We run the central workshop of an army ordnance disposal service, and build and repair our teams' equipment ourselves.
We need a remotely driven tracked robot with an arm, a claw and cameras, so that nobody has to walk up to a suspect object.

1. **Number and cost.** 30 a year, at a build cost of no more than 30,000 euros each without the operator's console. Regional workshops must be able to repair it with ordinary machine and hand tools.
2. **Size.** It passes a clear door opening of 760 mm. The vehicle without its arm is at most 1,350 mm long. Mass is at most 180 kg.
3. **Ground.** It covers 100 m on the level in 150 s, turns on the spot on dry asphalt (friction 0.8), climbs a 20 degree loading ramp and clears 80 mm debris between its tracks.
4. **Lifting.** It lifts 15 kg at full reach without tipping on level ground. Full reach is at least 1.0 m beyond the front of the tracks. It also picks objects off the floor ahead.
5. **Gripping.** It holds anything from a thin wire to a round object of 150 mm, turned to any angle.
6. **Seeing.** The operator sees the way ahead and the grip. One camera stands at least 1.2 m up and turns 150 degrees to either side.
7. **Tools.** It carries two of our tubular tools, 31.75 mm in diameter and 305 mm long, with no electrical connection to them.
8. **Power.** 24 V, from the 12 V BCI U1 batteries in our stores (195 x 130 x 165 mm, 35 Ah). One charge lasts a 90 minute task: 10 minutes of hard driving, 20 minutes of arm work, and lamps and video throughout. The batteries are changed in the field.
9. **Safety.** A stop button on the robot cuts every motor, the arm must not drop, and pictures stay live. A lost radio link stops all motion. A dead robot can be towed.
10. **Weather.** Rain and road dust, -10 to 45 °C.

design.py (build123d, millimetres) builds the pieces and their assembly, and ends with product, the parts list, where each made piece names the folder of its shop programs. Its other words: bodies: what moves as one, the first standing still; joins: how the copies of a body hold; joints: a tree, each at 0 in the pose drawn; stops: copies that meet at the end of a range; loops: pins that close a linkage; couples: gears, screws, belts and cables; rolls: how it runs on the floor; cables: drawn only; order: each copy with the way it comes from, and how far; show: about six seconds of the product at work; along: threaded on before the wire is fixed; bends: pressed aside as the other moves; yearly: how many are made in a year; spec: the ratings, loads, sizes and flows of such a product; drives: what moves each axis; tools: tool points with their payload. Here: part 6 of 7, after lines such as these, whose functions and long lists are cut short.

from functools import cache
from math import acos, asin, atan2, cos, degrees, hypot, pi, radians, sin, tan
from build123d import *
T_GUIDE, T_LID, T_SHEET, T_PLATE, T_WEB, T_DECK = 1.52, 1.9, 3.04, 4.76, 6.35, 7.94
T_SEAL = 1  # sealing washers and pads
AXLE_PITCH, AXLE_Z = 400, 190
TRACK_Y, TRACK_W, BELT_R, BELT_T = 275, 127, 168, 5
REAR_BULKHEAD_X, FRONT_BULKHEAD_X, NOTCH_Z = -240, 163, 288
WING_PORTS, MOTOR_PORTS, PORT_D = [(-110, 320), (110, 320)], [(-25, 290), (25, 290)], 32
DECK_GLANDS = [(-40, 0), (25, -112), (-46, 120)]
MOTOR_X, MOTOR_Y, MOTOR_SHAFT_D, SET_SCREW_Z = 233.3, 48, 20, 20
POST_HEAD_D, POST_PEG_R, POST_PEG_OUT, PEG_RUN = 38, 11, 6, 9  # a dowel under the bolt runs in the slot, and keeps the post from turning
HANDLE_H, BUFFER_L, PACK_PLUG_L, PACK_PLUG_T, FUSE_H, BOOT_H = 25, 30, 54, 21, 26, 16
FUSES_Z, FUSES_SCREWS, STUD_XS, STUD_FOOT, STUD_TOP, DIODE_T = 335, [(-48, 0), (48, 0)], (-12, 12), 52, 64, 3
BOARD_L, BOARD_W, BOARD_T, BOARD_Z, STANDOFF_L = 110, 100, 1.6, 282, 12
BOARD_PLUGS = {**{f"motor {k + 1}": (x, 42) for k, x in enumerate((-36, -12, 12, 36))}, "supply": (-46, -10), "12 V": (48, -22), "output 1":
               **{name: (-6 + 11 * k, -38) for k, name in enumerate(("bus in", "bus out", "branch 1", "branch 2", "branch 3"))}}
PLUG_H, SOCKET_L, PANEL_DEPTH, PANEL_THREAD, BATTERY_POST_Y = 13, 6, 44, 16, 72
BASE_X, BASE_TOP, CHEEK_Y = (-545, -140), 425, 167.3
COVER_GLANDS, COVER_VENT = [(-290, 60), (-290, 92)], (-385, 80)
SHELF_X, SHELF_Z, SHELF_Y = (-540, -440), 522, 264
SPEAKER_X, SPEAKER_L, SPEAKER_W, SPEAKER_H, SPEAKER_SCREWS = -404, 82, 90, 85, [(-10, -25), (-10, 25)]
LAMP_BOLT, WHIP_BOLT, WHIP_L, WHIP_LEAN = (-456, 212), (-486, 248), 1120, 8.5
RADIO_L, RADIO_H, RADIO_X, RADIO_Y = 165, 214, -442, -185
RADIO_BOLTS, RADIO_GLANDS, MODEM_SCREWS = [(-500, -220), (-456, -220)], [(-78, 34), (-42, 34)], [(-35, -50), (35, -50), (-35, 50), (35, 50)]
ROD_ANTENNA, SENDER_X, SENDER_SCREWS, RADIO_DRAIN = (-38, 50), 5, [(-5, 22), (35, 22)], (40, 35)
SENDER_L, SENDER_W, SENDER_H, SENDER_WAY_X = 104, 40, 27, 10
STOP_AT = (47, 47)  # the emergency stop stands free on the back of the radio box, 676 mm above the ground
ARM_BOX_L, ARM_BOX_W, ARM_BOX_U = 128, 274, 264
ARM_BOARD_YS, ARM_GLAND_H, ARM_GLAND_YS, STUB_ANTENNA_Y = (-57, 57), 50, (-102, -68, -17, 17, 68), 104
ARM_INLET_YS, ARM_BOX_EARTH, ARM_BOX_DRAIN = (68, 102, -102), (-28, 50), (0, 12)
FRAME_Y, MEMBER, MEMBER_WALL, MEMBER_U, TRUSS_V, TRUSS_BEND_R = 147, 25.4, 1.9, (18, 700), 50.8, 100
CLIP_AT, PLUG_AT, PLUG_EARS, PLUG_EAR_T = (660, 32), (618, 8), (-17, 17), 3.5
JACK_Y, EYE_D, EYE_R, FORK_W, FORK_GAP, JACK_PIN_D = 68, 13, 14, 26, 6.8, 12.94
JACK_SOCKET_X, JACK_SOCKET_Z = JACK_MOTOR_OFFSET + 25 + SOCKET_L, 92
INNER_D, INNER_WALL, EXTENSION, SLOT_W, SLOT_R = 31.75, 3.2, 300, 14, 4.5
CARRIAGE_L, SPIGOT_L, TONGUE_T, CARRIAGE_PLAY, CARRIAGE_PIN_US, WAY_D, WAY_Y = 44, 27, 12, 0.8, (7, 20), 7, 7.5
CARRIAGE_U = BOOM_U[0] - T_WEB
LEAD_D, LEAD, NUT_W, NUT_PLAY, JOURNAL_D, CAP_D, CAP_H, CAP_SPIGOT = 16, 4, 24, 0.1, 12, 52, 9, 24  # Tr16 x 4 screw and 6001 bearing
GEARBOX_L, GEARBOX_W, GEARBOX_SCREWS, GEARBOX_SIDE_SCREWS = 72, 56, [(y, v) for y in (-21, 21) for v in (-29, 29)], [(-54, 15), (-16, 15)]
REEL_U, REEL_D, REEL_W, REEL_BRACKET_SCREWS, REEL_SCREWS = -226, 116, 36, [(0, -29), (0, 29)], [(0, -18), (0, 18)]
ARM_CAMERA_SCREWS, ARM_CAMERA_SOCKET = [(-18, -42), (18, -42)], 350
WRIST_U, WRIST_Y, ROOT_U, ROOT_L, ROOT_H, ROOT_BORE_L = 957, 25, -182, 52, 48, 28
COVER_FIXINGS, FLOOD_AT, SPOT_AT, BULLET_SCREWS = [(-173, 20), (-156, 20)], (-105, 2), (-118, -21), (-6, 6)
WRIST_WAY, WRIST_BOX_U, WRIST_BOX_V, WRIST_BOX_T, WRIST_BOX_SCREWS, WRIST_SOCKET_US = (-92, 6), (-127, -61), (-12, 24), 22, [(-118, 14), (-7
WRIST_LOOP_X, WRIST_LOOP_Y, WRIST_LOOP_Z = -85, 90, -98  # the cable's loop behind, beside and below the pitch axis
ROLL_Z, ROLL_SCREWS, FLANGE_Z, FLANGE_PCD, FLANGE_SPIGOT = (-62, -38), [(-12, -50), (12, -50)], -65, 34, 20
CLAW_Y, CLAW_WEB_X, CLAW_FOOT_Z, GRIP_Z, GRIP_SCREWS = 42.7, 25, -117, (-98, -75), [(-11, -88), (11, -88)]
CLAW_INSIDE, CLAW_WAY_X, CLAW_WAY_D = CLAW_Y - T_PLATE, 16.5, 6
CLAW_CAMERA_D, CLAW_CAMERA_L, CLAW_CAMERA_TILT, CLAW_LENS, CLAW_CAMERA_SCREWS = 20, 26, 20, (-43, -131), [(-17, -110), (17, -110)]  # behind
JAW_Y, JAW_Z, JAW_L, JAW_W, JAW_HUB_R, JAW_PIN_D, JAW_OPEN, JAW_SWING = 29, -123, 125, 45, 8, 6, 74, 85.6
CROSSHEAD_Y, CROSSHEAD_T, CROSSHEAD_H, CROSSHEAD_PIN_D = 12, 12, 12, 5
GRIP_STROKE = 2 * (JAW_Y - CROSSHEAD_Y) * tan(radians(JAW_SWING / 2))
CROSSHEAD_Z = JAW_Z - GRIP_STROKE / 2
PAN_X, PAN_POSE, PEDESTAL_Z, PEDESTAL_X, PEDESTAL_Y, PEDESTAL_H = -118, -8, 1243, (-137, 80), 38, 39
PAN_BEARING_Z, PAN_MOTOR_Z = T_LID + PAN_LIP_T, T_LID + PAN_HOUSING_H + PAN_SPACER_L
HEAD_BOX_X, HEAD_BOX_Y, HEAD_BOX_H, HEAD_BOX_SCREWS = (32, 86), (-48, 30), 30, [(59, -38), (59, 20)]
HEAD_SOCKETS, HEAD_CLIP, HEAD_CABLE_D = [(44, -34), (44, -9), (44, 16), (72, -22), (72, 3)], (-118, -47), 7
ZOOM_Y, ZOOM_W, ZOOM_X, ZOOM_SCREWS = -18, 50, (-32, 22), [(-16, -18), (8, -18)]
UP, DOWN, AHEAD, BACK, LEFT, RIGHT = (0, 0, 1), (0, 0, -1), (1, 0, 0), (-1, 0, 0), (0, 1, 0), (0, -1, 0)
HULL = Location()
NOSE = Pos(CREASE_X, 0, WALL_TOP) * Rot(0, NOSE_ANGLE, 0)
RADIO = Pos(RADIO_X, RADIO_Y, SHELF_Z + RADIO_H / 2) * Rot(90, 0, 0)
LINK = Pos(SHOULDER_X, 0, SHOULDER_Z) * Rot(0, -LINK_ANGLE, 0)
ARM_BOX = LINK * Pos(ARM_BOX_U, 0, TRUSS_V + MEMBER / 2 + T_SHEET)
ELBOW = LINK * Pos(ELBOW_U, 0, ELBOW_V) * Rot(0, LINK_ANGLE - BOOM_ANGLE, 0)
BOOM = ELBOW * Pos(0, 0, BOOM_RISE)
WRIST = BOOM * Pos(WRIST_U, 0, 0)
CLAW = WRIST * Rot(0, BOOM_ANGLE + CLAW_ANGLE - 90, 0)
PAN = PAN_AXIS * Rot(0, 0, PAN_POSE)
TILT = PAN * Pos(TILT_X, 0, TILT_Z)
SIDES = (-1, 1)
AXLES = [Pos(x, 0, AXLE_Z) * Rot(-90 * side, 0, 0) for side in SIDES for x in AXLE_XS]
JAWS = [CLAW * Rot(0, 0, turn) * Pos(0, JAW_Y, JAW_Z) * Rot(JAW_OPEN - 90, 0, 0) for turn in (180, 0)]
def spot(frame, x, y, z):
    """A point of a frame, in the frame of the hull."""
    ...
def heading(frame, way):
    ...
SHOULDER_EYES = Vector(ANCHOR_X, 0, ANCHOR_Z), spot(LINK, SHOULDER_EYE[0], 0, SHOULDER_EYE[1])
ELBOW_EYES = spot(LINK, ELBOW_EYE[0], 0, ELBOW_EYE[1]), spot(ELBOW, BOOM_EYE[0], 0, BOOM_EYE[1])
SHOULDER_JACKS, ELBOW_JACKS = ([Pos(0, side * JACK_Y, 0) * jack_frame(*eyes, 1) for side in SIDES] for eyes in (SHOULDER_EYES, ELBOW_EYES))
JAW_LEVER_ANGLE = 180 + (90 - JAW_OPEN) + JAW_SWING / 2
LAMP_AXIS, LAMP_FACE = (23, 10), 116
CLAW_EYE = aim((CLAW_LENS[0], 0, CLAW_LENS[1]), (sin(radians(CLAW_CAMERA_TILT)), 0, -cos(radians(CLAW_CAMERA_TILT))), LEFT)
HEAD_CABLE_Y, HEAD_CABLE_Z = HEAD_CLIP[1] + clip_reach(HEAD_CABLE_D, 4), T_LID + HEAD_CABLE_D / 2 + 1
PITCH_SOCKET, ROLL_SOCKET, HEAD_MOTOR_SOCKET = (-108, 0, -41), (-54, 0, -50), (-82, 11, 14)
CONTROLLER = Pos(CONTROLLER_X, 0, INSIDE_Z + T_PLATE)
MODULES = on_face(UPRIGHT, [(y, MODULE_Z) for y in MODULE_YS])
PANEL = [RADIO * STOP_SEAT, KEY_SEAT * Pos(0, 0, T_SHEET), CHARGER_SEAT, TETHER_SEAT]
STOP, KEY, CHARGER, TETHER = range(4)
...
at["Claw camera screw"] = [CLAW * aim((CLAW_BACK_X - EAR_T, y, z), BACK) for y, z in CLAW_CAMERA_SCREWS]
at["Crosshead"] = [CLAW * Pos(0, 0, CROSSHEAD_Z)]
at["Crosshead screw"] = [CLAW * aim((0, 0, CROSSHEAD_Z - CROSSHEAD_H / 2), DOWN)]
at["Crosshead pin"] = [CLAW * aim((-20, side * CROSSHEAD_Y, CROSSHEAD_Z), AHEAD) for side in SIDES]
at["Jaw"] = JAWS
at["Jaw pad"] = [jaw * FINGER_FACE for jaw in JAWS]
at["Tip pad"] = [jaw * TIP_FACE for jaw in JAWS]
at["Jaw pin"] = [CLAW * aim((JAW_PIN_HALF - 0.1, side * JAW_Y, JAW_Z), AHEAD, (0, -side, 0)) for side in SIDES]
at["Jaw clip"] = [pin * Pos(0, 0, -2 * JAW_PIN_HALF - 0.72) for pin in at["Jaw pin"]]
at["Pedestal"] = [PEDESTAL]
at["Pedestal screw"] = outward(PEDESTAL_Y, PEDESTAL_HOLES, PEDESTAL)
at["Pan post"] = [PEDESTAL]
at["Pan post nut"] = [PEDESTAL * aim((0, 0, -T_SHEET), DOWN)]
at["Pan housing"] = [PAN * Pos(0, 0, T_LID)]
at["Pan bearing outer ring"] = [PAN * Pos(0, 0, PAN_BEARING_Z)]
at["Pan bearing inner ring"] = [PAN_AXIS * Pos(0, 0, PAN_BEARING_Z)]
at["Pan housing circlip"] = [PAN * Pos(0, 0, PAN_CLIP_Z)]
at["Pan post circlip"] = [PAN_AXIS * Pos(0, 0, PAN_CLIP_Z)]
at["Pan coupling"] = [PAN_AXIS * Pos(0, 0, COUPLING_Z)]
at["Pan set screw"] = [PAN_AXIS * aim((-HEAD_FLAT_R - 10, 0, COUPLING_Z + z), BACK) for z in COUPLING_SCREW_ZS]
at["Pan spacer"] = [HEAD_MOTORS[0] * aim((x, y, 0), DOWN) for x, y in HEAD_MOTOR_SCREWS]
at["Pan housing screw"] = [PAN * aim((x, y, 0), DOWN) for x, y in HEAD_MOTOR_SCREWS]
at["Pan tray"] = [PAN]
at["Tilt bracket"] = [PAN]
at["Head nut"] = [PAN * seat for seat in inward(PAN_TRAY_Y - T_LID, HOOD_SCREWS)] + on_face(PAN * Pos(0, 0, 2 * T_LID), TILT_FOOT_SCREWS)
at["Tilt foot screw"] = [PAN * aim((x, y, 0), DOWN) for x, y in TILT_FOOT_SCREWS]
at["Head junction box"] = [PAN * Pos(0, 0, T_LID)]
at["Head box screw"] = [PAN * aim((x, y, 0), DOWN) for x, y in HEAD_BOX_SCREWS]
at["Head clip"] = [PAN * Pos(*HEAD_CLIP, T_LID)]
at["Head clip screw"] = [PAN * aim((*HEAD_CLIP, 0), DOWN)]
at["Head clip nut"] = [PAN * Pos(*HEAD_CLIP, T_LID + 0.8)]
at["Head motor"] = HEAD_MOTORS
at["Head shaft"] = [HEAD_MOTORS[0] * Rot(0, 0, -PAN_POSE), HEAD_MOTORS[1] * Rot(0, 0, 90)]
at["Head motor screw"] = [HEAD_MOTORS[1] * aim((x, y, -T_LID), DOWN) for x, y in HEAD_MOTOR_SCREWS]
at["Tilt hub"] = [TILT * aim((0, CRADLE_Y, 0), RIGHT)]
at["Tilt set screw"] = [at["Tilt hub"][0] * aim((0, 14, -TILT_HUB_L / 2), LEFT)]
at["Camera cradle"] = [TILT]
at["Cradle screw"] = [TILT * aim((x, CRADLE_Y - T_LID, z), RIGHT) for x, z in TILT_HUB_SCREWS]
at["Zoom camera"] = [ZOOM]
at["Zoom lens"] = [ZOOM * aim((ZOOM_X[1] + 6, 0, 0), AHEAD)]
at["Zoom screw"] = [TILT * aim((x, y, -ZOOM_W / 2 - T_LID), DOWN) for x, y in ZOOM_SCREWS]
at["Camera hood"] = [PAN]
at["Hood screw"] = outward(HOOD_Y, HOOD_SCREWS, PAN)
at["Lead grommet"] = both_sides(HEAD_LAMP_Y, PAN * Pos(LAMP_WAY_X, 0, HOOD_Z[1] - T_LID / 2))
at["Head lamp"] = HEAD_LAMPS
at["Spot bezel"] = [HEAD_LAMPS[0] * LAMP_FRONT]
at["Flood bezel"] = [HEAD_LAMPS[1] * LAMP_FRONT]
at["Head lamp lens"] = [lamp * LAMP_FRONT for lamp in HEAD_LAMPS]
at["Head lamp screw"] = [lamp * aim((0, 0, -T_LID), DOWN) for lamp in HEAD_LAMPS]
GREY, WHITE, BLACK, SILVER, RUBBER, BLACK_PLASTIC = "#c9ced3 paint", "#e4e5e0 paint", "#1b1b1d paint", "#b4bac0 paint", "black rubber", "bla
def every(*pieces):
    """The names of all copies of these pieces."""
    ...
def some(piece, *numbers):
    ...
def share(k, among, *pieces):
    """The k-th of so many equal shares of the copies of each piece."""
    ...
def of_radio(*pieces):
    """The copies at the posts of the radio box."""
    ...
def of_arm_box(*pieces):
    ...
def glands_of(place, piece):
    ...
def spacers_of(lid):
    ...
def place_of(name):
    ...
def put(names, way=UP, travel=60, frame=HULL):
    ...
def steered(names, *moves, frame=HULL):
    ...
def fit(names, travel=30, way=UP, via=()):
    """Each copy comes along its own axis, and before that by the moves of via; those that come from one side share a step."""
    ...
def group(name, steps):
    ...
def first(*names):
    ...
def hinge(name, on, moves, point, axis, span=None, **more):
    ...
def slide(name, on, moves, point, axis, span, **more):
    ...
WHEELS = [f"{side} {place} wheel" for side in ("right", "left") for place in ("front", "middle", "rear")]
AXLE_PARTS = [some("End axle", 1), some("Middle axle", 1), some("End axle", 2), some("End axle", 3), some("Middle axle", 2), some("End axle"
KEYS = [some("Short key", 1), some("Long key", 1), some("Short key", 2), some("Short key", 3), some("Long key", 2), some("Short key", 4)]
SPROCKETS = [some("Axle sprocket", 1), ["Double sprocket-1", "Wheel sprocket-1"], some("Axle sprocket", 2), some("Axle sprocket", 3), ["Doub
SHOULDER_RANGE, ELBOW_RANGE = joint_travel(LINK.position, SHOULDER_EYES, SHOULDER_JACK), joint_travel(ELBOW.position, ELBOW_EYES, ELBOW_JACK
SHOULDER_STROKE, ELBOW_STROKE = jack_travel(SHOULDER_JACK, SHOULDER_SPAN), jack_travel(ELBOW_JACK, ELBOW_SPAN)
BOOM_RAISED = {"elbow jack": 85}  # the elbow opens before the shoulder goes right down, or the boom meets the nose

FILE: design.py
JOINTS = [
    *[hinge(name, "hull", name, spot(axle, 0, 0, TRACK_Y), LEFT) for name, axle in zip(WHEELS, AXLES)],
    *[hinge(name, "hull", name, shaft.position, LEFT) for name, shaft in zip(("right motor", "left motor"), at["Track motor shaft"])],
    hinge("shoulder", "hull", "lower link", LINK.position, RIGHT, SHOULDER_RANGE, after=BOOM_RAISED),
    hinge("shoulder jack swing", "hull", "shoulder jacks", SHOULDER_EYES[0], RIGHT),
    slide("shoulder jack", "shoulder jacks", "shoulder rods", SHOULDER_EYES[1], heading(SHOULDER_JACKS[0], UP), SHOULDER_STROKE, after=BOOM_RAISED),
    hinge("elbow", "lower link", "boom", ELBOW.position, RIGHT, ELBOW_RANGE),
    hinge("elbow jack swing", "lower link", "elbow jacks", ELBOW_EYES[0], RIGHT),
    slide("elbow jack", "elbow jacks", "elbow rods", ELBOW_EYES[1], heading(ELBOW_JACKS[0], UP), ELBOW_STROKE),
    slide("extension", "boom", "extender", BOOM.position, heading(BOOM, AHEAD), [0, EXTENSION]),
    hinge("lead screw", "boom", "lead screw", SCREW_AXIS.position, heading(BOOM, AHEAD)),
    hinge("wrist pitch", "extender", "wrist", WRIST.position, RIGHT, [0, 120]),
    hinge("claw roll", "wrist", "claw", spot(CLAW, 0, 0, FLANGE_Z), heading(CLAW, DOWN)),
    slide("grip", "claw", "crosshead", spot(CLAW, 0, 0, CROSSHEAD_Z), heading(CLAW, UP), [0, GRIP_STROKE]),
    *[hinge(name, "claw", name, jaw.position, heading(jaw, BACK), [0, JAW_SWING]) for name, jaw in zip(("right jaw", "left jaw"), JAWS)],
    hinge("camera pan", "boom", "camera head", PAN.position, UP, [-170 - PAN_POSE, 170 - PAN_POSE]),
    hinge("camera tilt", "camera head", "zoom camera", TILT.position, heading(TILT, RIGHT), [-60, 60]),  # from 40 degrees up, the roof of the hood comes into the middle of the view
]

LOOPS = [
    {"between": ["shoulder rods", "lower link"], "at": SHOULDER_EYES[1], "axis": LEFT},
    {"between": ["elbow rods", "boom"], "at": ELBOW_EYES[1], "axis": LEFT},
    *[{"between": [name, "crosshead"], "type": "slot", "at": spot(CLAW, 0, side * CROSSHEAD_Y, CROSSHEAD_Z), "axis": heading(CLAW, AHEAD), "along": heading(jaw * Rot(JAW_LEVER_ANGLE, 0, 0), LEFT)} for name, side, jaw in zip(("right jaw", "left jaw"), SIDES, JAWS)],
]

# Chains and tracks run round with their wheels, but are drawn standing on the hull
COUPLES = [
    *[couple for k, side in enumerate(("right", "left")) for couple in (
        {"follows": f"{side} motor", "drive": f"{side} middle wheel", "between": [f"Motor sprocket-{k + 1}", f"Wheel sprocket-{k + 1}"], "belt": f"Motor chain-{k + 1}"},
        {"follows": f"{side} front wheel", "drive": f"{side} middle wheel", "between": [f"Axle sprocket-{2 * k + 1}", f"Double sprocket-{k + 1}"], "belt": f"Axle chain-{2 * k + 1}"},
        {"follows": f"{side} rear wheel", "drive": f"{side} middle wheel", "between": [f"Axle sprocket-{2 * k + 2}", f"Double sprocket-{k + 1}"], "belt": f"Axle chain-{2 * k + 2}"},
        {"follows": f"{side} rear wheel", "drive": f"{side} front wheel", "between": [f"Tyre-{3 * k + 3}", f"Tyre-{3 * k + 1}"], "belt": f"Track belt-{k + 1}"})],
    {"follows": "lead screw", "drive": "extension", "ratio": -360 / LEAD, "between": ["Lead screw-1", "Lead nut-1"], "unit": True},
]

STOPS = [
    *[{"joint": "shoulder jack", "at": end, "between": ["Shoulder rod-1", "Shoulder jack-1"]} for end in SHOULDER_STROKE],
    *[{"joint": "elbow jack", "at": end, "between": ["Elbow rod-1", "Elbow jack-1"]} for end in ELBOW_STROKE],
    {"joint": "extension", "at": 0, "between": ["Carriage-1", "Reel bracket-1"]}, {"joint": "extension", "at": EXTENSION, "between": ["Carriage-1", "Boom tube-1"]},
    *[{"joint": "grip", "at": end, "between": ["Grip rod-1", "Grip motor-1"]} for end in (0, GRIP_STROKE)],
]

# Only the track motors have a brake. All other drives hold by a screw or worm that locks itself
DRIVES = [
    *[{"joint": f"{side} middle wheel", "by": share(k, 2, "Track motor", "Track motor shaft"), "rated": 98, "peak": 200, "speed": 252, "brake": True} for k, side in enumerate(("right", "left"))],
    # Two jacks of 2500 N, whose clutches slip at 3000 N, work side by side and are kept in step by their potentiometers; one is named for both
    {"joint": "shoulder jack", "by": ["Shoulder jack-1", "Shoulder rod-1"], "rated": 5000, "peak": 6000, "speed": 14.3, "brake": True},
    {"joint": "elbow jack", "by": ["Elbow jack-1", "Elbow rod-1"], "rated": 5000, "peak": 6000, "speed": 14.3, "brake": True},
    {"joint": "extension", "by": ["Boom motor-1", "Boom motor shaft-1"], "rated": 500, "peak": 900, "speed": 12, "brake": True},
    {"joint": "wrist pitch", "by": ["Pitch motor-1", "Pitch shaft-1"], "rated": 40, "peak": 70, "speed": 10, "brake": True},
    {"joint": "claw roll", "by": ["Roll motor-1", "Roll flange-1"], "rated": 15, "peak": 25, "speed": 36, "brake": True},
    {"joint": "grip", "by": ["Grip motor-1", "Grip rod-1"], "rated": 2000, "peak": 2400, "speed": 3, "brake": True},
    {"joint": "camera pan", "by": ["Head motor-1", "Head shaft-1"], "rated": 3, "peak": 6, "speed": 20, "brake": True},
    {"joint": "camera tilt", "by": ["Head motor-2", "Head shaft-2"], "rated": 3, "peak": 6, "speed": 20, "brake": True},
]


# Order of assembly

OUT_ABOVE, OUT_BEHIND = (0, 0, 300), (-260, 0, 0)  # through the open deck and through the tail hatch


def sideways(names, travel, frame=HULL, way=1):
    """Copies on the right come from the right and those on the left from the left; with way = -1, from the middle."""
    sides = {side: [name for name in names if side * (frame.inverse() * place_of(name)).position.Y > 0] for side in SIDES}
    return [step for side, batch in sides.items() if batch for step in put(batch, (0, side * way, 0), travel, frame)]


def hull_steps():
    inner_wall = [step for k, side in enumerate(SIDES) for pieces in (("Axle doubler", "Slipper block"), ("Axle beam",)) for step in steered(share(k, 2, *pieces), (0, -side * 20, 0), (0, 0, 260))]
    return (first("Hull tub-1") + inner_wall + put(every("Motor bed"), UP, 270) + put(every("Rear bulkhead", "Front bulkhead"), UP, 270) + put(every("Anchor lug"), UP, 270) + put(every("Pack runner"), BACK, 320)
            + put(every("Nose plate"), AHEAD) + put(every("Tail plate"), BACK) + put(every("Tow lug", "Switch guard"), BACK) + group("deck", first("Deck plate-1") + put(every("Bolt bar"), DOWN)) + put(["@deck"]) + put(every("Nose frame"), UP, 60, NOSE)
            + put(every("Grommet"), BACK, 20) + fit(every("Base dowel")) + fit(every("Adapter screw") + ["Earth screw-1"]) + fit(every("Adapter nut") + ["Earth nut-1"], 14, via=[(0, -20, 0), (-50, 0, 0), OUT_ABOVE]))


def axle_steps(k):
    """A cartridge is built on the bench, bolted to the hull from outside, and given its sprockets from inside."""
    axle, name = AXLES[k], f"axle {k + 1}"
    bench = (first(*share(k, 6, "Axle housing")) + put(share(k, 6, "Axle seal"), UP, 20, axle) + put(share(k, 6, "Bearing outer ring", "Bearing inner ring"), DOWN, 90, axle) + put(share(k, 6, "Outer spacer", "Inner spacer"), DOWN, 70, axle)
             + put(share(k, 6, "Twin bearing outer ring", "Twin bearing inner ring"), DOWN, 30, axle) + put(share(k, 6, "Circlip"), DOWN, 15, axle) + put(AXLE_PARTS[k], UP, 150, axle) + fit(share(k, 6, "Hub key")) + put(share(k, 6, "Sprocket spacer"), DOWN, 70, axle))
    inboard, out = heading(axle, (0, 0, -95)), OUT_BEHIND if k % 3 == 2 else OUT_ABOVE
    hub, *plate_wheel = SPROCKETS[k]
    welding = group(f"sprockets {k + 1}", first(hub) + put(plate_wheel, DOWN, 20, axle)) if plate_wheel else []
    stack = [step for names in ([f"@sprockets {k + 1}" if plate_wheel else hub], share(k, 6, "End washer"), share(k, 6, "Axle bolt")) for step in steered(names, inboard, out)]
    return group(name, bench + fit(KEYS[k], 12)) + put(["@" + name], UP, 90, axle) + fit(share(k, 6, "Housing screw"), 160) + welding + stack


def drive_steps():
    steps = []
    for k in (0, 1):
        steps += group(f"tensioner {k + 1}", first(f"Tension bolt-{k + 1}") + fit([f"Tension nut-{k + 1}"], 35, DOWN)) + steered([f"@tensioner {k + 1}"], (80, 0, 0), OUT_ABOVE)
        steps += group(f"motor {k + 1}", first(*share(k, 2, "Track motor", "Track motor shaft")) + fit(share(k, 2, "Motor sprocket")) + fit(share(k, 2, "Sprocket set screw"))) + steered([f"@motor {k + 1}"], (17, 0, 0), (0, 0, 280))
    steps += fit(every("Motor washer")) + fit(every("Motor bolt"), 40)
    for k, post in enumerate(at["Slipper post"]):
        slipper = group(f"slipper {k + 1}", first(f"Slipper post-{k + 1}") + fit([f"Slipper dowel-{k + 1}"]) + fit([f"Chain slipper-{k + 1}"], 70))
        steps += slipper + steered([f"@slipper {k + 1}"], heading(post, (0, 0, -POST_PEG_OUT - 0.5)), (0, 0, 6), (-60 if k % 2 else 170, 0, 0), heading(post, (0, 0, -24)), OUT_ABOVE)
    return steps + fit(every("Slipper cover")) + fit(every("Slipper cap")) + fit(every("Slipper bolt"), 60) + [{"put": [chain], "in_place": "threaded"} for chain in every("Motor chain", "Axle chain")]


def board_steps(k):
    return fit(share(k, 3, "Driver board"), 70) + fit(share(k, 3, "Board screw"), 70)


def electric_steps():
    tray = (first("Electronics tray-1") + fit(share(0, 3, "Board standoff"), 20, DOWN) + put(every("Track controller"), AHEAD, 170) + fit(every("Module screw")[:4]) + fit(every("Contactor", "Safety relay", "Converter")) + fit(every("Module screw")[4:])
            + fit(every("Bypass diode")) + fit(every("Stud nut")) + board_steps(0))
    return (group("electronics", tray) + steered(["@electronics"], (140, 0, 0), (0, 0, 280)) + fit(every("Tray screw"), 170, via=[OUT_ABOVE]) + steered(every("Fuse block"), (3, 0, 0), (0, 0, -30), (70, 0, 0), OUT_ABOVE) + fit(every("Fuse block screw"), 70, via=[OUT_ABOVE])
            + fit(every("Key switch", "Charging socket", "Tether socket"), 100)
            + [step for side, nuts in zip(SIDES, (every("Charging socket nut"), every("Panel nut")[1:])) for step in fit(nuts, 45, via=[(0, -side * 100, 0), OUT_ABOVE])])


def pack_steps():
    """The pack slides in on its runners as far as the bulkhead, and the hatch presses its buffers."""
    pack = (first("Battery tray-1") + fit(every("Tray nut")) + fit(every("Pack handle", "Pack buffer", "Pack plug")) + fit(every("Pack screw")) + fit(every("Battery rod")) + fit(every("Battery spacer"), 180)
            + put(every("Battery"), UP, 180) + put(every("Battery bar")) + fit(every("Battery nut")) + fit(every("Terminal fuse", "Terminal boot")))
    return (group("battery pack", pack) + put(["@battery pack"], BACK, 330)
            + group("hatch", first("Tail hatch-1") + put(every("Hatch gasket"), AHEAD) + fit(spacers_of("Tail hatch"), 15, DOWN) + fit(["Vent-1"]) + fit(["Vent nut-1"])) + put(["@hatch"], BACK) + fit(every("Hatch screw")))


def pin_steps(k):
    out = [OUT_ABOVE, heading(LINK, (0, 0, -80)), heading(LINK, (0, 0, -80)), (0, 0, -80)][k]
    return fit(share(k, 4, "Jack pin"), 50, via=[out]) + fit(share(k, 4, "Pin clip"), 25, AHEAD, via=[OUT_ABOVE] * (k == 0))


def gland_steps(place):
    return fit(glands_of(place, "Gland")) + fit(glands_of(place, "Gland nut"), 12)


def deck_steps():
    jacks = [step for k in (0, 1) for step in steered(share(k, 2, "Shoulder jack", "Shoulder wiper", "Shoulder rod"), heading(SHOULDER_JACKS[k], (0, 0, 30)), OUT_ABOVE)]
    return (jacks + pin_steps(0) + group("deck lid", first("Deck lid-1") + put(every("Deck gasket"), DOWN) + fit(spacers_of("Deck lid"), 30, DOWN) + gland_steps("deck lid")) + put(["@deck lid"], UP, 560, SHOULDER_JACKS[0]) + fit(every("Deck screw")) + fit(every("Jack boot"), 560))

def base_steps():
    base = first("Base plate-1") + sideways(every("Base cheek"), 40) + put(every("Low web", "Rear web"), UP, 200) + put(every("Well side"), UP, 200) + put(every("Well frame"), UP, 200)
    cover = (first("Base cover-1") + put(every("Well gasket"), DOWN) + fit(spacers_of("Base cover"), 40, DOWN) + fit(every("Cover nut")) + gland_steps("base cover") + fit(["Vent-2"]) + fit(["Vent nut-2"]) + put(every("Camera stand")) + fit(every("Stand washer")) + fit(every("Stand screw")) + fit(every("Stand nut"))
             + put(every("Speaker")) + fit(every("Speaker screw"), 15) + put(every("Drive camera")) + fit(every("Camera screw")))
    steps = group("arm base", base) + steered(["@arm base"], (0, 0, 10), (-40, 0, 0), (-300, 0, 300)) + fit(every("Base bolt"), 45) + group("base cover", cover) + steered(["@base cover"], (0, 0, 34), (-330, 0, 370)) + fit(every("Cover screw"))
    for k, side in enumerate(SIDES):
        way = (0, side, 0)
        steps += fit(share(k, 2, "Well screw"), 15, via=[(0, side * 10, 0), OUT_ABOVE])
        rail = (first(f"Rail-{k + 1}") + put(share(k, 2, "Front stub", "Rear stub"), (0, -side, 0)) + put(share(k, 2, "Rail post"), (0, -side, 0)) + put(some("Rail foot", k + 1, k + 3), (0, -side, 0))
                + fit(share(k, 2, "Rail plug", "Post plug")))
        steps += group(f"rail {k + 1}", rail) + put([f"@rail {k + 1}"], way, 200)
    return steps + fit(every("Post screw", "Rail screw")) + fit(every("Post nut"), 40, via=[(80, 0, 0), OUT_ABOVE])


def wheel_steps():
    steps = fit(every("Wheel hub"), 100) + fit(every("Hub washer")) + fit(every("Hub nut"))
    for k, axle in enumerate(AXLES):
        steps += put(share(k, 6, "Rim", "Tyre", "Valve"), UP, 140, axle)
    steps += fit(every("Wheel bolt"))
    for k in (0, 1):
        lacing = first(f"Belt lacing-{2 * k + 1}") + put([f"Belt lacing-{2 * k + 2}"], BACK, 20) + fit([f"Lacing pin-{k + 1}"], 140)
        track = (first(f"Track belt-{k + 1}") + fit(share(k, 2, "Cleat")) + fit(share(k, 2, "Track guide"), 12, DOWN) + fit(share(k, 2, "Rivet"), 15)
                 + group(f"lacing {k + 1}", lacing) + put([f"@lacing {k + 1}"], LEFT, 140) + fit(share(k, 2, "Lacing rivet"), 15))
        # The track is laid round the soft tyres, its lacing is pinned, and the tyres are inflated
        steps += group(f"track {k + 1}", track) + [{"put": [f"@track {k + 1}"], "in_place": "wound"}]
    return steps


def link_steps():
    frames = []
    for k, side in enumerate(SIDES):
        inner, outer = ([f"{gusset}-{2 * k + n}" for gusset in ("Foot gusset", "Middle gusset", "Head gusset")] for n in (1, 2))
        frames += group(f"frame {k + 1}", first(f"Front member-{k + 1}") + put([f"Rear member-{k + 1}"], UP, 40, LINK) + put(inner, (0, -side, 0)) + put(outer, (0, side, 0)) + fit(share(k, 2, "Foot boss", "Head boss"), 45))
    box = (group("arm box", first("Arm box-1") + fit(every("Board standoff")[4:], 20, DOWN) + fit(["Earth screw-2"]) + fit(["Earth nut-2"])) + put(["@arm box"], UP, 60, LINK) + fit(of_arm_box("Lid spacer"), 70) + fit(every("Arm box screw"))
           + board_steps(1) + board_steps(2) + gland_steps("arm box") + fit(["Antenna seal-2"]) + fit(["Stub antenna-1"]) + fit(["Antenna nut-2"], 12)
           + group("arm box lid", first("Arm box lid-1") + put(every("Arm box gasket"), DOWN, 30, LINK)) + put(["@arm box lid"], UP, 30, LINK) + fit(of_arm_box("Lid washer")) + fit(of_arm_box("Box lid screw")))
    link = (first("Cross tube-1") + put(every("Shoulder lug"), BACK, 40, LINK) + put(every("Elbow lug"), AHEAD, 40, LINK) + frames + put(["@frame 1"], RIGHT) + put(every("Top tube"), LEFT) + put(["@frame 2"], LEFT)
            + put(every("Box strap"), UP, 40, LINK) + fit(some("Pivot bush", 1, 2), 40) + box + fit(every("Cable clip", "Elbow plug")) + fit(every("Clip bolt", "Plug screw")) + fit(every("Clip nut"), 13, via=[heading(LINK, (0, 0, 60))]))
    return group("lower link", link) + steered(["@lower link"], heading(SHOULDER_JACKS[0], (0, 0, 45)), (0, 0, 500)) + fit(every("Shoulder pin"), 380) + put(every("Keeper")) + fit(every("Keeper screw")) + pin_steps(1)


def boom_steps():
    weldment = (first("Boom tube-1") + put(every("Boom rib", "Boom hook"), DOWN, 60, BOOM) + put(every("Pedestal block"), UP, 60, BOOM) + sideways(every("Boom side"), 40) + put(every("Pivot tube"), BACK, 200, BOOM)
                + put(every("Screw tube tie"), RIGHT) + put(every("Screw tube"), RIGHT) + fit(every("Spare tube tie"), 40, LEFT) + put(every("Spare tube"), LEFT, 60, at["Spare tube tie"][0]) + put(every("Tail flange"), BACK, 30, BOOM))
    carriage = group("carriage", first("Carriage-1") + fit(every("Wear pad"), 10) + fit(every("Wear ring"), 50))
    slider = first("Inner tube-1") + carriage + put(["@carriage"], BACK, 40, BOOM) + fit(every("Carriage pin"), 40) + put(every("Lead screw", "Lead nut"), RIGHT)
    boom = (weldment + [{"put": [strip], "in_place": "threaded"} for strip in every("Slot strip")] + fit(some("Pivot bush", 3, 4), 40) + fit(every("Spare plug")) + fit(every("Nose bush"), 50) + group("slider", slider) + put(["@slider"], BACK, 1000, BOOM)
            + group("screw cap", first("Screw cap-1") + fit(every("Cap bearing outer ring", "Cap bearing inner ring"), 20, DOWN)) + put(["@screw cap"], AHEAD, 320, BOOM) + fit(every("Cap screw")) + fit(every("Grease plug"), 15)
            + put(every("Boom motor", "Boom motor shaft"), BACK, 40, BOOM) + fit(every("Boom motor screw"), 90) + fit(every("Gearbox screw")) + put(every("Reel bracket"), BACK, 40, BOOM) + fit(some("Reel screw", 1, 2))
            + put(every("Cable reel"), UP, 120, BOOM) + fit(some("Reel screw", 3, 4)) + put(every("Arm camera", "Arm camera lens"), DOWN, 80, BOOM) + fit(every("Arm camera screw")))
    jacks = [step for k in (0, 1) for step in steered(share(k, 2, "Elbow jack", "Elbow wiper", "Elbow rod"), (0, 0, 35), (-150, 0, 0), frame=ELBOW_JACKS[k])]
    return jacks + pin_steps(2) + group("boom", boom) + put(["@boom"], UP, 250, BOOM) + fit(every("Elbow pin"), 350) + fit(every("Elbow set screw"), 15) + pin_steps(3)


def wrist_steps():
    claw = (first("Roll motor-1", "Roll flange-1") + put(every("Claw frame"), DOWN, 40, CLAW) + fit(every("Flange screw"), 60) + put(every("Grip motor", "Grip rod"), DOWN, 70, CLAW)
            + put(every("Crosshead"), DOWN, 30, CLAW) + fit(every("Crosshead screw")))
    for k, jaw in enumerate(JAWS):
        claw += group(f"jaw {k + 1}", first(f"Jaw-{k + 1}") + fit(share(k, 2, "Jaw pad", "Tip pad"), 20, DOWN)) + steered([f"@jaw {k + 1}"], (0, SIDES[k] * 30, -30), frame=CLAW)
    claw += fit(every("Crosshead pin"), 45) + put(every("Claw bar"), DOWN, 60, CLAW) + fit(every("Claw screw")) + fit(every("Jaw pin"), 70) + fit(every("Jaw clip"), 12, AHEAD)
    claw += put(every("Claw camera"), BACK, 40, CLAW) + fit(every("Claw camera screw"), 40)
    clamp = group("clamp base", first("Clamp base-1") + fit(every("Clamp dowel")))
    side = first("Wrist plate-2") + put(every("Wrist junction box"), LEFT) + fit(every("Wrist box screw"))
    right = group("right wrist side", first("Wrist plate-1") + fit(every("Lamp plug")) + fit(every("Lamp plug nut")))
    cover = first("Wrist cover-1") + fit(every("Wrist flood lamp", "Wrist spot lamp")) + fit(every("Bullet screw"))
    wrist = (first("Pitch motor-1", "Pitch shaft-1") + put(every("Wrist root"), BACK, 40, WRIST) + right + put(["@right wrist side"], RIGHT) + group("wrist side", side) + put(["@wrist side"], LEFT) + fit(every("Wrist screw"), 14)
             + clamp + put(["@clamp base"], LEFT) + fit(every("Clamp mount screw"), 80)
             + group("wrist cover", cover) + put(["@wrist cover"], UP, 40, WRIST) + fit(every("Wrist cover screw")) + sideways(every("Wrist cheek"), 30) + fit(every("Cheek washer")) + fit(every("Cheek screw"))
             + group("claw", claw) + put(["@claw"], DOWN, 60, CLAW) + fit(every("Roll screw")))
    return (group("wrist", wrist) + put(["@wrist"], AHEAD, 40, BOOM) + fit(every("Cross bolt"), 80)
            + put(every("Tool barrel"), AHEAD, 300, CLAMP) + put(every("Clamp cap"), UP, 90, CLAMP) + fit(every("Clamp screw"), 40))

def head_steps():
    tilt = (first("Tilt bracket-1") + fit(every("Head nut")[6:]) + put(["Head motor-2", "Head shaft-2"], LEFT, 30, PAN) + fit(every("Head motor screw"), 15)
            + fit(every("Tilt hub")) + fit(every("Tilt set screw")))
    camera = put(every("Camera cradle"), RIGHT, 30, PAN) + fit(every("Cradle screw")) + put(every("Zoom camera", "Zoom lens"), RIGHT, 60, PAN) + fit(every("Zoom screw"), 15)
    bearing = (first("Pan housing-1") + put(every("Pan bearing outer ring", "Pan bearing inner ring")) + put(every("Pan housing circlip")) + put(every("Pan post"), DOWN) + put(every("Pan post circlip"))
               + put(every("Pan coupling")) + fit(["Pan set screw-1"]))
    motor = first("Head motor-1", "Head shaft-1") + fit(every("Pan spacer"))
    tray = (first("Pan tray-1") + fit(every("Head nut")[:6]) + group("pan bearing", bearing) + put(["@pan bearing"], UP, 100) + group("pan motor", motor) + put(["@pan motor"]) + fit(every("Pan housing screw"), 45) + fit(["Pan set screw-2"])
            + put(every("Head junction box", "Head clip")) + fit(every("Head box screw", "Head clip screw")) + fit(every("Head clip nut"))
            + group("tilt drive", tilt + camera) + put(["@tilt drive"]) + fit(every("Tilt foot screw")))
    hood = first("Camera hood-1") + fit(every("Lead grommet"), 15)
    for k, bezel in enumerate(("Spot bezel-1", "Flood bezel-1")):
        hood += put(share(k, 2, "Head lamp", "Head lamp lens") + [bezel])
    return (group("pan tray", tray) + group("pedestal", first("Pedestal-1") + put(["@pan tray"]) + fit(every("Pan post nut"), 45)) + put(["@pedestal"]) + fit(every("Pedestal screw"))
            + group("hood", hood + fit(every("Head lamp screw"))) + put(["@hood"], UP, 110) + fit(every("Hood screw")))


def radio_steps():
    radio = (first("Radio box-1") + fit(["Sender pad-1", "Antenna seal-1"]) + fit(every("Video sender")) + fit(every("Modem screw")[4:], 15) + fit(every("Rod antenna")) + fit(["Antenna nut-1"], 12) + gland_steps("radio")
             + fit(every("Stop button"), 50) + fit(["Panel nut-1"], 45, via=[(0, -60, 0)])
             + fit(of_radio("Lid spacer"), 70) + fit(every("Radio post screw")) + steered(every("Modem"), (9, 0, 0), (0, -70, 0)) + fit(every("Modem screw")[:4]))
    return (put(every("Radio shelf"), RIGHT, 20) + put(every("Lamp shelf"), LEFT, 20) + fit(every("Shelf screw"), 16) + group("radio", radio) + put(["@radio"], RIGHT, 120) + fit(every("Radio bolt"), 20) + fit(every("Radio nut"), 15)
            + group("radio lid", first("Radio lid-1") + put(every("Radio gasket"), LEFT)) + put(["@radio lid"], RIGHT) + fit(of_radio("Lid washer")) + fit(of_radio("Box lid screw"))
            + put(every("Drive lamp", "Drive lamp lens"), UP, 120) + fit(every("Lamp bolt", "Whip")) + fit(every("Shelf nut"), 15))


ORDER = (hull_steps() + [step for k in range(6) for step in axle_steps(k)] + drive_steps() + electric_steps() + deck_steps() + base_steps() + wheel_steps() + link_steps() + boom_steps() + wrist_steps() + head_steps() + radio_steps()
         + pack_steps() + group("nose lid", first("Nose lid-1") + put(every("Nose gasket"), DOWN, 30, NOSE) + fit(spacers_of("Nose lid"), 30, DOWN)) + put(["@nose lid"], UP, 200) + fit(every("Nose screw")))


# Cables


def run(body, frame, *corners):
    """A stretch of cable that is tied to one body, through corners of a frame."""
    return body, [spot(frame, *corner) if isinstance(corner, tuple) else corner for corner in corners]


def lead(d, *runs, finish=RUBBER):
    """A cable. Its corners are bent as widely as there is room for, and it hangs in a free loop from one run to the next."""
    way = []
    for body, corners in runs:
        legs = [b - a for a, b in zip(corners, corners[1:])]
        bends = [0] + [tan(radians(a.get_angle(b)) / 2) for a, b in zip(legs, legs[1:])] + [0]
        room = [leg.length / (start + end + 1e-9) for leg, start, end in zip(legs, bends, bends[1:])]
        cuts = [0] + [bend * min(8 * d, *pair) for bend, *pair in zip(bends[1:], room, room[1:])] + [0]
        for corner, leg, start, end in zip(corners, legs, cuts, cuts[1:]):
            along = leg.normalized()
            stations = [start, leg.length - end]
            if stations[1] - stations[0] < 1:
                stations = [leg.length - end if start else 0]
            way += [[body, point, along] for point in (corner + along * s for s in stations) if not way or (point - way[-1][1]).length > 0.5]
    return {"d": d, "finish": finish, "through": way}


def in_hull(d, *corners, finish=RUBBER):
    return lead(d, run("hull", HULL, *corners), finish=finish)


def jumper(d, start, end, way, rise):
    """The corners of a short lead that leaves one terminal along way and comes back on another."""
    top = max(point.dot(Vector(way)) for point in (start, end)) + rise
    return [start, *[point + Vector(way) * (top - point.dot(Vector(way))) for point in (start, end)], end]


def plug(board, name, above=0):
    return spot(at["Driver board"][board], *BOARD_PLUGS[name], BOARD_T + PLUG_H + above)


def from_plug(board, name, rise):
    return [plug(board, name), plug(board, name, rise)]


def from_module(k, x, y, rise):
    top = (STUD_TOP, 28, 22)[k]
    return [spot(MODULES[k], x, y, top), spot(MODULES[k], x, y, top + rise)]


def from_controller(x, y, rise):
    return [spot(CONTROLLER, x, y, 34), spot(CONTROLLER, x, y, 34 + rise)]


def from_boot(post, z):
    top = spot(post, 0, 0, BOOT_H)
    return [top, Vector(top.X, top.Y, z)]


def from_pack_plug(side, pole, y, z):
    """Out of the pack's half (side 1) or the hull's half (side -1) as far as y, and up to z."""
    start = spot(at["Pack plug"][0], -side * PACK_PLUG_L, 10 * pole, PACK_PLUG_T / 2)
    return [start, Vector(start.X, side * y, start.Z), Vector(start.X, side * y, z)]


def from_fuses(side, y, z):
    """From an end of the fuse block through the port beside it, and back along the hull. z is the row."""
    (port_y, port_z), start = WING_PORTS[side > 0], spot(FUSE_BLOCK, side * 42, 3 * z, 15 + side * y)
    return [start, (start.X + 12, port_y + y, port_z + z), (FRONT_BULKHEAD_X + 8, port_y + y, port_z + z), (-110, port_y + y, port_z + z)]


def from_panel(k, y, z, back):
    return [spot(PANEL[k], 0, 0, -depth) + Vector(0, y, z) for depth in (PANEL_DEPTH, PANEL_DEPTH + back)]


def through_port(side, y, z, behind=25, ahead=45):
    port_y, port_z = WING_PORTS[side > 0]
    return [(REAR_BULKHEAD_X + x, port_y + y, port_z + z) for x in (-behind, ahead)]


def through_cover(k, z):
    """From the electronics up through the deck, over the bulkhead and out through a gland of the base."""
    x, y = COVER_GLANDS[k]
    return [(-197, y, 335), (-197, y, 381), (x, y, 381), (x, y, BASE_TOP - 14), (x, y, BASE_TOP + 21), (x, y, z)]


def through_deck(k, z):
    """From the electronics out through a gland of the deck lid."""
    x, y = DECK_GLANDS[k]
    return [(-150, y, 342), (x, y, 342), (x, y, LID_TOP - 11), (x, y, LID_TOP + 21), (x, y, z)]

def into_arm_box(k):
    return [spot(ARM_BOX, x, ARM_INLET_YS[k], ARM_GLAND_H) for x in (-140, -ARM_BOX_L / 2 + 14)]


def through_arm_box(k, u):
    """Out through an upper gland of the arm box, as far as u on the lower link."""
    return [spot(ARM_BOX, x, ARM_GLAND_YS[k], ARM_GLAND_H) for x in (25, u - ARM_BOX_U)]


def from_gland(k, u):
    """The same way, for a cable whose sheath ends just inside the gland."""
    return [spot(ARM_BOX, ARM_BOX_L / 2 - 12, ARM_GLAND_YS[k], ARM_GLAND_H), through_arm_box(k, u)[1]]


def back(corners):
    return corners[::-1]


CONTACTOR, RELAY, CONVERTER, RED, PALE = 0, 1, 2, "red rubber", "grey rubber"
PLUS, MINUS = 1, -1
ARM_RISE = ARM_GLAND_H - STANDOFF_L - BOARD_T - PLUG_H
BATTERY_STUD, DRIVE_STUD = STUD_XS
BATTERY_ROW, DRIVE_ROW = 5, -5  # of the fuse block: the upper one is always live, the lower one only through the contactor

PACK_CABLES = [
    in_hull(8, *from_boot(REAR_MINUS, 326), *back(from_boot(FRONT_PLUS, 326)), finish=RED),
    in_hull(8, spot(REAR_PLUS, -46, 0, 15), *back(from_pack_plug(1, PLUS, BATTERY_POST_Y, 312)), finish=RED),
    in_hull(8, *from_boot(FRONT_MINUS, 326), (-350, 46, 326), (-520, 46, 326), *back(from_pack_plug(1, MINUS, 83, 326))),
]
SUPPLY_CABLES = [
    in_hull(8, *from_pack_plug(-1, PLUS, 70, 315), (-490, -105, 315), *through_port(-1, 5, -5, 35, 95), (-145, -72, 230), *back(from_module(CONTACTOR, BATTERY_STUD, 0, 23)), finish=RED),
    in_hull(8, *from_pack_plug(-1, MINUS, 82, 315), (-510, -115, 315), *through_port(-1, -5, -5, 35, 115), *back(from_controller(55, -8, 50))),
    in_hull(8, *from_module(CONTACTOR, DRIVE_STUD, 0, 45), (-95, 8, 200), from_controller(55, 8, 0)[0], finish=RED),
    in_hull(5, *from_module(CONTACTOR, BATTERY_STUD, 0, 34), (-134, -96, 240), *back(from_fuses(-1, 5, BATTERY_ROW)), finish=RED),
    in_hull(7, *from_module(CONTACTOR, DRIVE_STUD, 0, 50), (-118, -85, 250), *back(from_fuses(-1, 5, DRIVE_ROW)), finish=RED),
    in_hull(7, *from_controller(55, 0, 75), (-112, -100, 262), *back(from_fuses(-1, -5, -5))),
    in_hull(6, *from_panel(CHARGER, 0, 0, 30), (-450, -150, 323), *through_port(-1, -5, 5, 80, 75), *back(from_fuses(-1, -5, BATTERY_ROW))),
    in_hull(7, *from_fuses(1, -5, DRIVE_ROW), (-140, 80, 300), *back(from_plug(0, "supply", 55))),
]
CONTROL_CABLES = [
    in_hull(5, *from_panel(KEY, 4, 4, 60), *through_port(1, 5, 5, 60, 70), *back(from_fuses(1, 5, BATTERY_ROW)), finish=RED),
    in_hull(4, *from_panel(KEY, -4, 0, 60), *through_port(1, -2, 8, 60, 50), (-166, 40, 228), *back(from_module(RELAY, -6, 18, 38)), finish=RED),
    in_hull(4, *from_module(RELAY, -16, -18, 16), spot(MODULES[CONTACTOR], 0, -40, 44), spot(MODULES[CONTACTOR], 0, -24, 40), finish=RED),
    in_hull(4, *from_plug(0, "output 1", 20), spot(MODULES[CONTACTOR], 0, 50, 42), spot(MODULES[CONTACTOR], 0, 24, 42)),
    in_hull(5, *from_panel(KEY, 4, -4, 60), *through_port(1, 5, -5, 60, 60), *back(from_module(CONVERTER, 15, 18, 32))),
    in_hull(5, *jumper(5, spot(MODULES[CONVERTER], -5, 18, 22), plug(0, "12 V"), AHEAD, 20)),
    in_hull(5, *from_panel(TETHER, 0, 0, 30), (-450, 140, 313), *through_port(1, -5, 0, 80, 70), *back(from_plug(0, "branch 3", 36))),
    in_hull(4, *from_plug(0, "branch 1", 60), *back(from_controller(55, 56, 40))),
]
# To each motor go its power and its encoder from the controller, and its brake from the hull board by way of the safety relay
TRACK_CABLES = [cable for k, side in enumerate(SIDES) for cable in (
    in_hull(10, *from_controller(55, side * 21, 143), (300, side * 21, 290), (350, side * MOTOR_Y, 270), (350, side * MOTOR_Y, AXLE_Z + 24)),
    in_hull(4, *jumper(4, plug(0, ("motor 2", "motor 3")[k]), spot(MODULES[RELAY], 10 + side * 5, 18, 28), AHEAD, 24)),
    in_hull(5, *from_module(RELAY, 10 + side * 5, 0, 70), (-110, side * 30, 290), (310, side * 30, 290), (372, side * MOTOR_Y, 262), (372, side * MOTOR_Y, AXLE_Z + 24)),
    lead(6, run("hull", HULL, *from_plug(0, ("motor 1", "motor 4")[k], 40), (-125, side * JACK_Y, 290), (-110, side * JACK_Y, 250)), run("shoulder jacks", SHOULDER_JACKS[k], (110, 0, JACK_SOCKET_Z), (JACK_SOCKET_X, 0, JACK_SOCKET_Z))))]
TRUNK_FOOT, TRUNK_HEAD = through_deck(0, 430)[2], spot(RADIO, RADIO_L / 2 - 14, *RADIO_GLANDS[0])
BASE_CABLES = [
    # One sheath takes the bus and the two channels of the stop button to the radio box; the cores part inside its glands
    in_hull(8, *through_deck(0, 430)[2:], (-139, 0, 465), (-214, -20, 487), (-276, -80, 487), (-309, -150, 500), (-309, -219, 510), (-309, -219, 551), TRUNK_HEAD, finish=PALE),
    in_hull(6, *from_plug(0, "bus in", 45), *through_deck(0, 430)[:2], TRUNK_FOOT, finish=PALE),
    in_hull(6, TRUNK_HEAD, spot(RADIO, 22, -85, 24), spot(RADIO, 22, -60, 24), finish=PALE),
    in_hull(4, *from_module(RELAY, -16, 18, 64), (-135, -12, 330), (*DECK_GLANDS[0], 330), TRUNK_FOOT, finish=RED),
    in_hull(4, TRUNK_HEAD, spot(RADIO, 50, *RADIO_GLANDS[0]), spot(RADIO, 10, RADIO_GLANDS[0][0], STOP_AT[1]), *back(from_panel(STOP, 0, 0, 48)), finish=RED),
    in_hull(6, *from_plug(0, "branch 2", 48), *through_deck(1, 422), (-16, -140, 422), (-60, -142, 384), (-110, -142, 384), (-150, -130, 445), (-335, -90, 445), (SPEAKER_X, -74, 490), (SPEAKER_X, -74, 560), (SPEAKER_X, -SPEAKER_W / 2 - SOCKET_L, 560), finish=PALE),
    in_hull(4, *jumper(4, spot(SPEAKER, 10, -SPEAKER_W / 2 - SOCKET_L, 65), spot(SPEAKER, 10, -32 - SOCKET_L, SPEAKER_H + 30), RIGHT, 16)),
    in_hull(6, *from_plug(0, "output 2", 54), *through_deck(2, 430), (-70, 110, 457), (-126, 110, 463), (-290, 190, 464), (-330, 277, 452), (-470, 277, 452), (-470, 277, 548), (-470, 235, 548), spot(LAMP, 18, LAMP_AXIS[0], 26)),
    in_hull(5, (*WHIP_BOLT, SHELF_Z - 16), (*WHIP_BOLT, 456), (-240, 225, 456), (-240, -240, 456), (-262, -240, 587), (-320, -219, 587), spot(RADIO, 45, *RADIO_GLANDS[1])),
    lead(3, run("hull", RADIO, (ROD_ANTENNA[0], RADIO_H / 2 - 9, ROD_ANTENNA[1]), (ROD_ANTENNA[0], 86, ROD_ANTENNA[1]), (-25, 74, 22), (-25, 60, 22))),
    lead(4, run("hull", RADIO, (SENDER_X + SENDER_WAY_X, RADIO_H / 2 + T_SEAL, SENDER_SCREWS[0][1]), (SENDER_X + SENDER_WAY_X, 60, SENDER_SCREWS[0][1]))),
]

ARM_CABLES = [
    # Over the shoulder go the supply from behind the contactor, the bus with its video cores, and the video sender's coax
    lead(9, run("hull", HULL, *from_fuses(1, 5, DRIVE_ROW), (-197, COVER_GLANDS[0][1], 305), *through_cover(0, 480)[1:], (-415, 66, 480), (-440, ARM_INLET_YS[0], 560)), run("lower link", HULL, *into_arm_box(0))),
    lead(8, run("hull", HULL, *from_plug(0, "bus out", 28), (-182, 70, 290), *through_cover(1, 480), (-415, 100, 480), (-440, ARM_INLET_YS[1], 560)), run("lower link", HULL, *into_arm_box(1), *back(from_plug(2, "bus in", ARM_RISE - 8)))),
    lead(5, run("hull", HULL, *[spot(at["Video sender"][0], -SENDER_L / 2 - x, 0, SENDER_H / 2) for x in (SOCKET_L, 50)], (-540, -178, 600), (-520, -120, 580)),
         run("lower link", ARM_BOX, *into_arm_box(2), (0, -80, 58), (0, STUB_ANTENNA_Y, 58), (ARM_BOX_L / 2 - 25, STUB_ANTENNA_Y, ARM_GLAND_H), (ARM_BOX_L / 2 - 9, STUB_ANTENNA_Y, ARM_GLAND_H))),
    *[lead(6, run("lower link", HULL, into_arm_box(0)[1], *back(from_plug(board, "supply", ARM_RISE - 6)))) for board in (1, 2)],
    lead(6, run("lower link", HULL, *jumper(6, plug(2, "bus out"), plug(1, "bus in"), heading(LINK, UP), 12))),
    lead(5, run("lower link", LINK, *from_plug(1, "motor 2", ARM_RISE), *through_arm_box(1, 372)), run("elbow jacks", ELBOW_JACKS[0], (105, 0, JACK_SOCKET_Z), (JACK_SOCKET_X, 0, JACK_SOCKET_Z))),
    lead(5, run("lower link", LINK, *from_plug(2, "motor 3", ARM_RISE), *through_arm_box(4, 372), (372, 112, 70), (320, 112, -2), (266, 112, -7), (253, 110, -60), (285, 106, -85), (326, 104, -58), (352, 104, -23)),
         run("elbow jacks", ELBOW_JACKS[1], (40, -42, 60), (105, -42, JACK_SOCKET_Z), (105, 0, JACK_SOCKET_Z), (JACK_SOCKET_X, 0, JACK_SOCKET_Z))),
    lead(7, run("lower link", LINK, *from_gland(0, 400), (450, -174, 90), (560, -174, -55), (PLUG_AT[0], -174, -55), (PLUG_AT[0], -174, PLUG_AT[1] - 22))),
    # The cores of the boom, the wrist and the head part at their glands for their own plugs
    *[lead(4, run("lower link", ARM_BOX, *from_plug(board, name, ARM_RISE), (ARM_BOX_L / 2 - 20, ARM_GLAND_YS[k], ARM_GLAND_H), from_gland(k, 400)[0])) for board, name, k in (
        (1, "motor 1", 0), (1, "branch 1", 0), (1, "motor 3", 2), (1, "motor 4", 2), (2, "motor 4", 2), (1, "output 1", 2), (1, "branch 2", 2), (2, "motor 1", 3), (2, "motor 2", 3), (2, "output 1", 3), (2, "branch 1", 3))],
]
CLIP_Y, CLIP_V = -FRAME_Y - MEMBER / 2 - T_SHEET - 8, CLIP_AT[1] + 17


def through_clip(u, v, reach):
    """From the elbow plug through the P clip and round the end of the link."""
    return run("lower link", LINK, (PLUG_AT[0] + u, CLIP_Y, PLUG_AT[1] + 14), (PLUG_AT[0] + u, CLIP_Y, CLIP_V + v), (CLIP_AT[0] + 8, CLIP_Y, CLIP_V + v), (reach, CLIP_Y - 10, CLIP_V + v), (reach, CLIP_Y + 18, CLIP_V + v))


BOOM_CABLES = [
    lead(5, through_clip(-4, 2.8, 738), run("boom", BOOM, (-5, -112, -12), (-45, -112, -16), (-110, -102, -42), (-261, -102, -42), (-261, -JACK_Y, -10), (CARRIAGE_U - GEARBOX_L - 14, -JACK_Y, -10))),
    lead(5, through_clip(4, -2.8, 745), run("boom", BOOM, (95, -104, -28), (150, -92, -30), (ARM_CAMERA_SOCKET, -92, -30), (ARM_CAMERA_SOCKET, -72, -62), (ARM_CAMERA_SOCKET, -31 - SOCKET_L, -62))),
    lead(7, run("lower link", LINK, *from_gland(2, 400), (480, -17, 22), (636, -26, 20)),
         run("boom", BOOM, (-62, -34, -48), (-110, -34, -78), (REEL_U, -34, -78), (REEL_U, -34, 0), (REEL_U, 8 - REEL_W / 2, 0))),
    lead(7, run("lower link", LINK, *from_gland(3, 400), (480, 17, 22), (590, 30, 22), (610, 32, 48)),
         run("boom", BOOM, (-12, 48, -6), (12, 48, 36), (-25, 48, 36)),
         # From its tie beside the pan axis, 330 mm hang free and follow the head all the way round. The cable comes in over the tray's rear edge, clear of the pedestal
         run("camera head", PAN, (-130, -20, -44), (-165, -20, -30), (-165, HEAD_CABLE_Y, HEAD_CABLE_Z), (HEAD_CLIP[0] + 20, HEAD_CABLE_Y, HEAD_CABLE_Z), (-20, HEAD_CABLE_Y, T_LID + HEAD_BOX_H / 2), (HEAD_BOX_X[0] - SOCKET_L, HEAD_CABLE_Y, T_LID + HEAD_BOX_H / 2))),
]
BULLET_V = ROOT_H / 2 + T_SHEET


def from_wrist_box(k, y):
    return [(WRIST_SOCKET_US[k], at_y, WRIST_WAY[1]) for at_y in (WRIST_Y + T_PLATE + WRIST_BOX_T + SOCKET_L, y)]


def from_head_box(k, z):
    return [(*HEAD_SOCKETS[k], at_z) for at_z in (T_LID + HEAD_BOX_H + SOCKET_L, z)]


def to_head_motor(k):
    x, y, z = HEAD_MOTOR_SOCKET
    return [spot(HEAD_MOTORS[k], x - SOCKET_L - run_up, y, z) for run_up in (18, 0)]


WRIST_CABLES = [
    lead(6, run("boom", BOOM, (REEL_U + REEL_D / 2, WAY_Y, 0), (CARRIAGE_U - T_SHEET, WAY_Y, 0)),
         run("extender", BOOM, (CARRIAGE_U + 5, WAY_Y, 0), (0, WAY_Y, 0), (600, 0, WRIST_WAY[1]), *[spot(WRIST, WRIST_WAY[0], y, WRIST_WAY[1]) for y in (0, WRIST_Y + T_PLATE)])),
    lead(5, run("extender", WRIST, *from_wrist_box(0, 74), (WRIST_SOCKET_US[0], 74, -72), (*PITCH_SOCKET[:2], -72), (*PITCH_SOCKET[:2], PITCH_SOCKET[2] - SOCKET_L))),
    lead(3, run("extender", WRIST, *from_wrist_box(1, 70), (WRIST_SOCKET_US[1], 60, 36), (-226, 34, 36), (-226, FLOOD_AT[1], BULLET_V + 15), (FLOOD_AT[0] - 92, FLOOD_AT[1], BULLET_V + 15))),
    lead(3, run("extender", WRIST, *[(WRIST_WAY[0], y, WRIST_WAY[1] + 4) for y in (WRIST_Y + T_PLATE, 10 - WRIST_Y - T_PLATE)])),
    lead(3, run("extender", WRIST, *[spot(at["Lamp plug"][0], u, 0, 11) for u in (22, 34)], (-58, -40, 32), (-214, -36, BULLET_V + 9), (-214, SPOT_AT[1], BULLET_V + 9), (SPOT_AT[0] - 80, SPOT_AT[1], BULLET_V + 9))),
    # The lead of roll, grip and claw camera hangs free from socket to socket, in a loop of 255 mm that follows the whole pitch
    lead(5, run("extender", WRIST, *from_wrist_box(2, WRIST_LOOP_Y), (-84, WRIST_LOOP_Y, -50)),
         run("wrist", CLAW, (-105, 35, WRIST_LOOP_Z), (WRIST_LOOP_X, 0, WRIST_LOOP_Z), (WRIST_LOOP_X, 0, ROLL_SOCKET[2]), (ROLL_SOCKET[0] - SOCKET_L, 0, ROLL_SOCKET[2]))),
    lead(3, run("claw", CLAW, (CLAW_WAY_X, 0, FLANGE_Z), (CLAW_WAY_X, 0, GRIP_Z[1]))),
    lead(2.5, run("claw", CLAW, (-CLAW_WAY_X, 0, FLANGE_Z), (-CLAW_WAY_X, 0, -73), (-38, 0, -73), (-49, 26, -73), *[spot(CLAW * CLAW_EYE, y, 0, -18) for y in (26, CLAW_CAMERA_D / 2)])),
]
ZOOM_SIDE, PAN_LEAD_Z = ZOOM_Y - ZOOM_W / 2 - 3, PAN_MOTOR_Z + 50
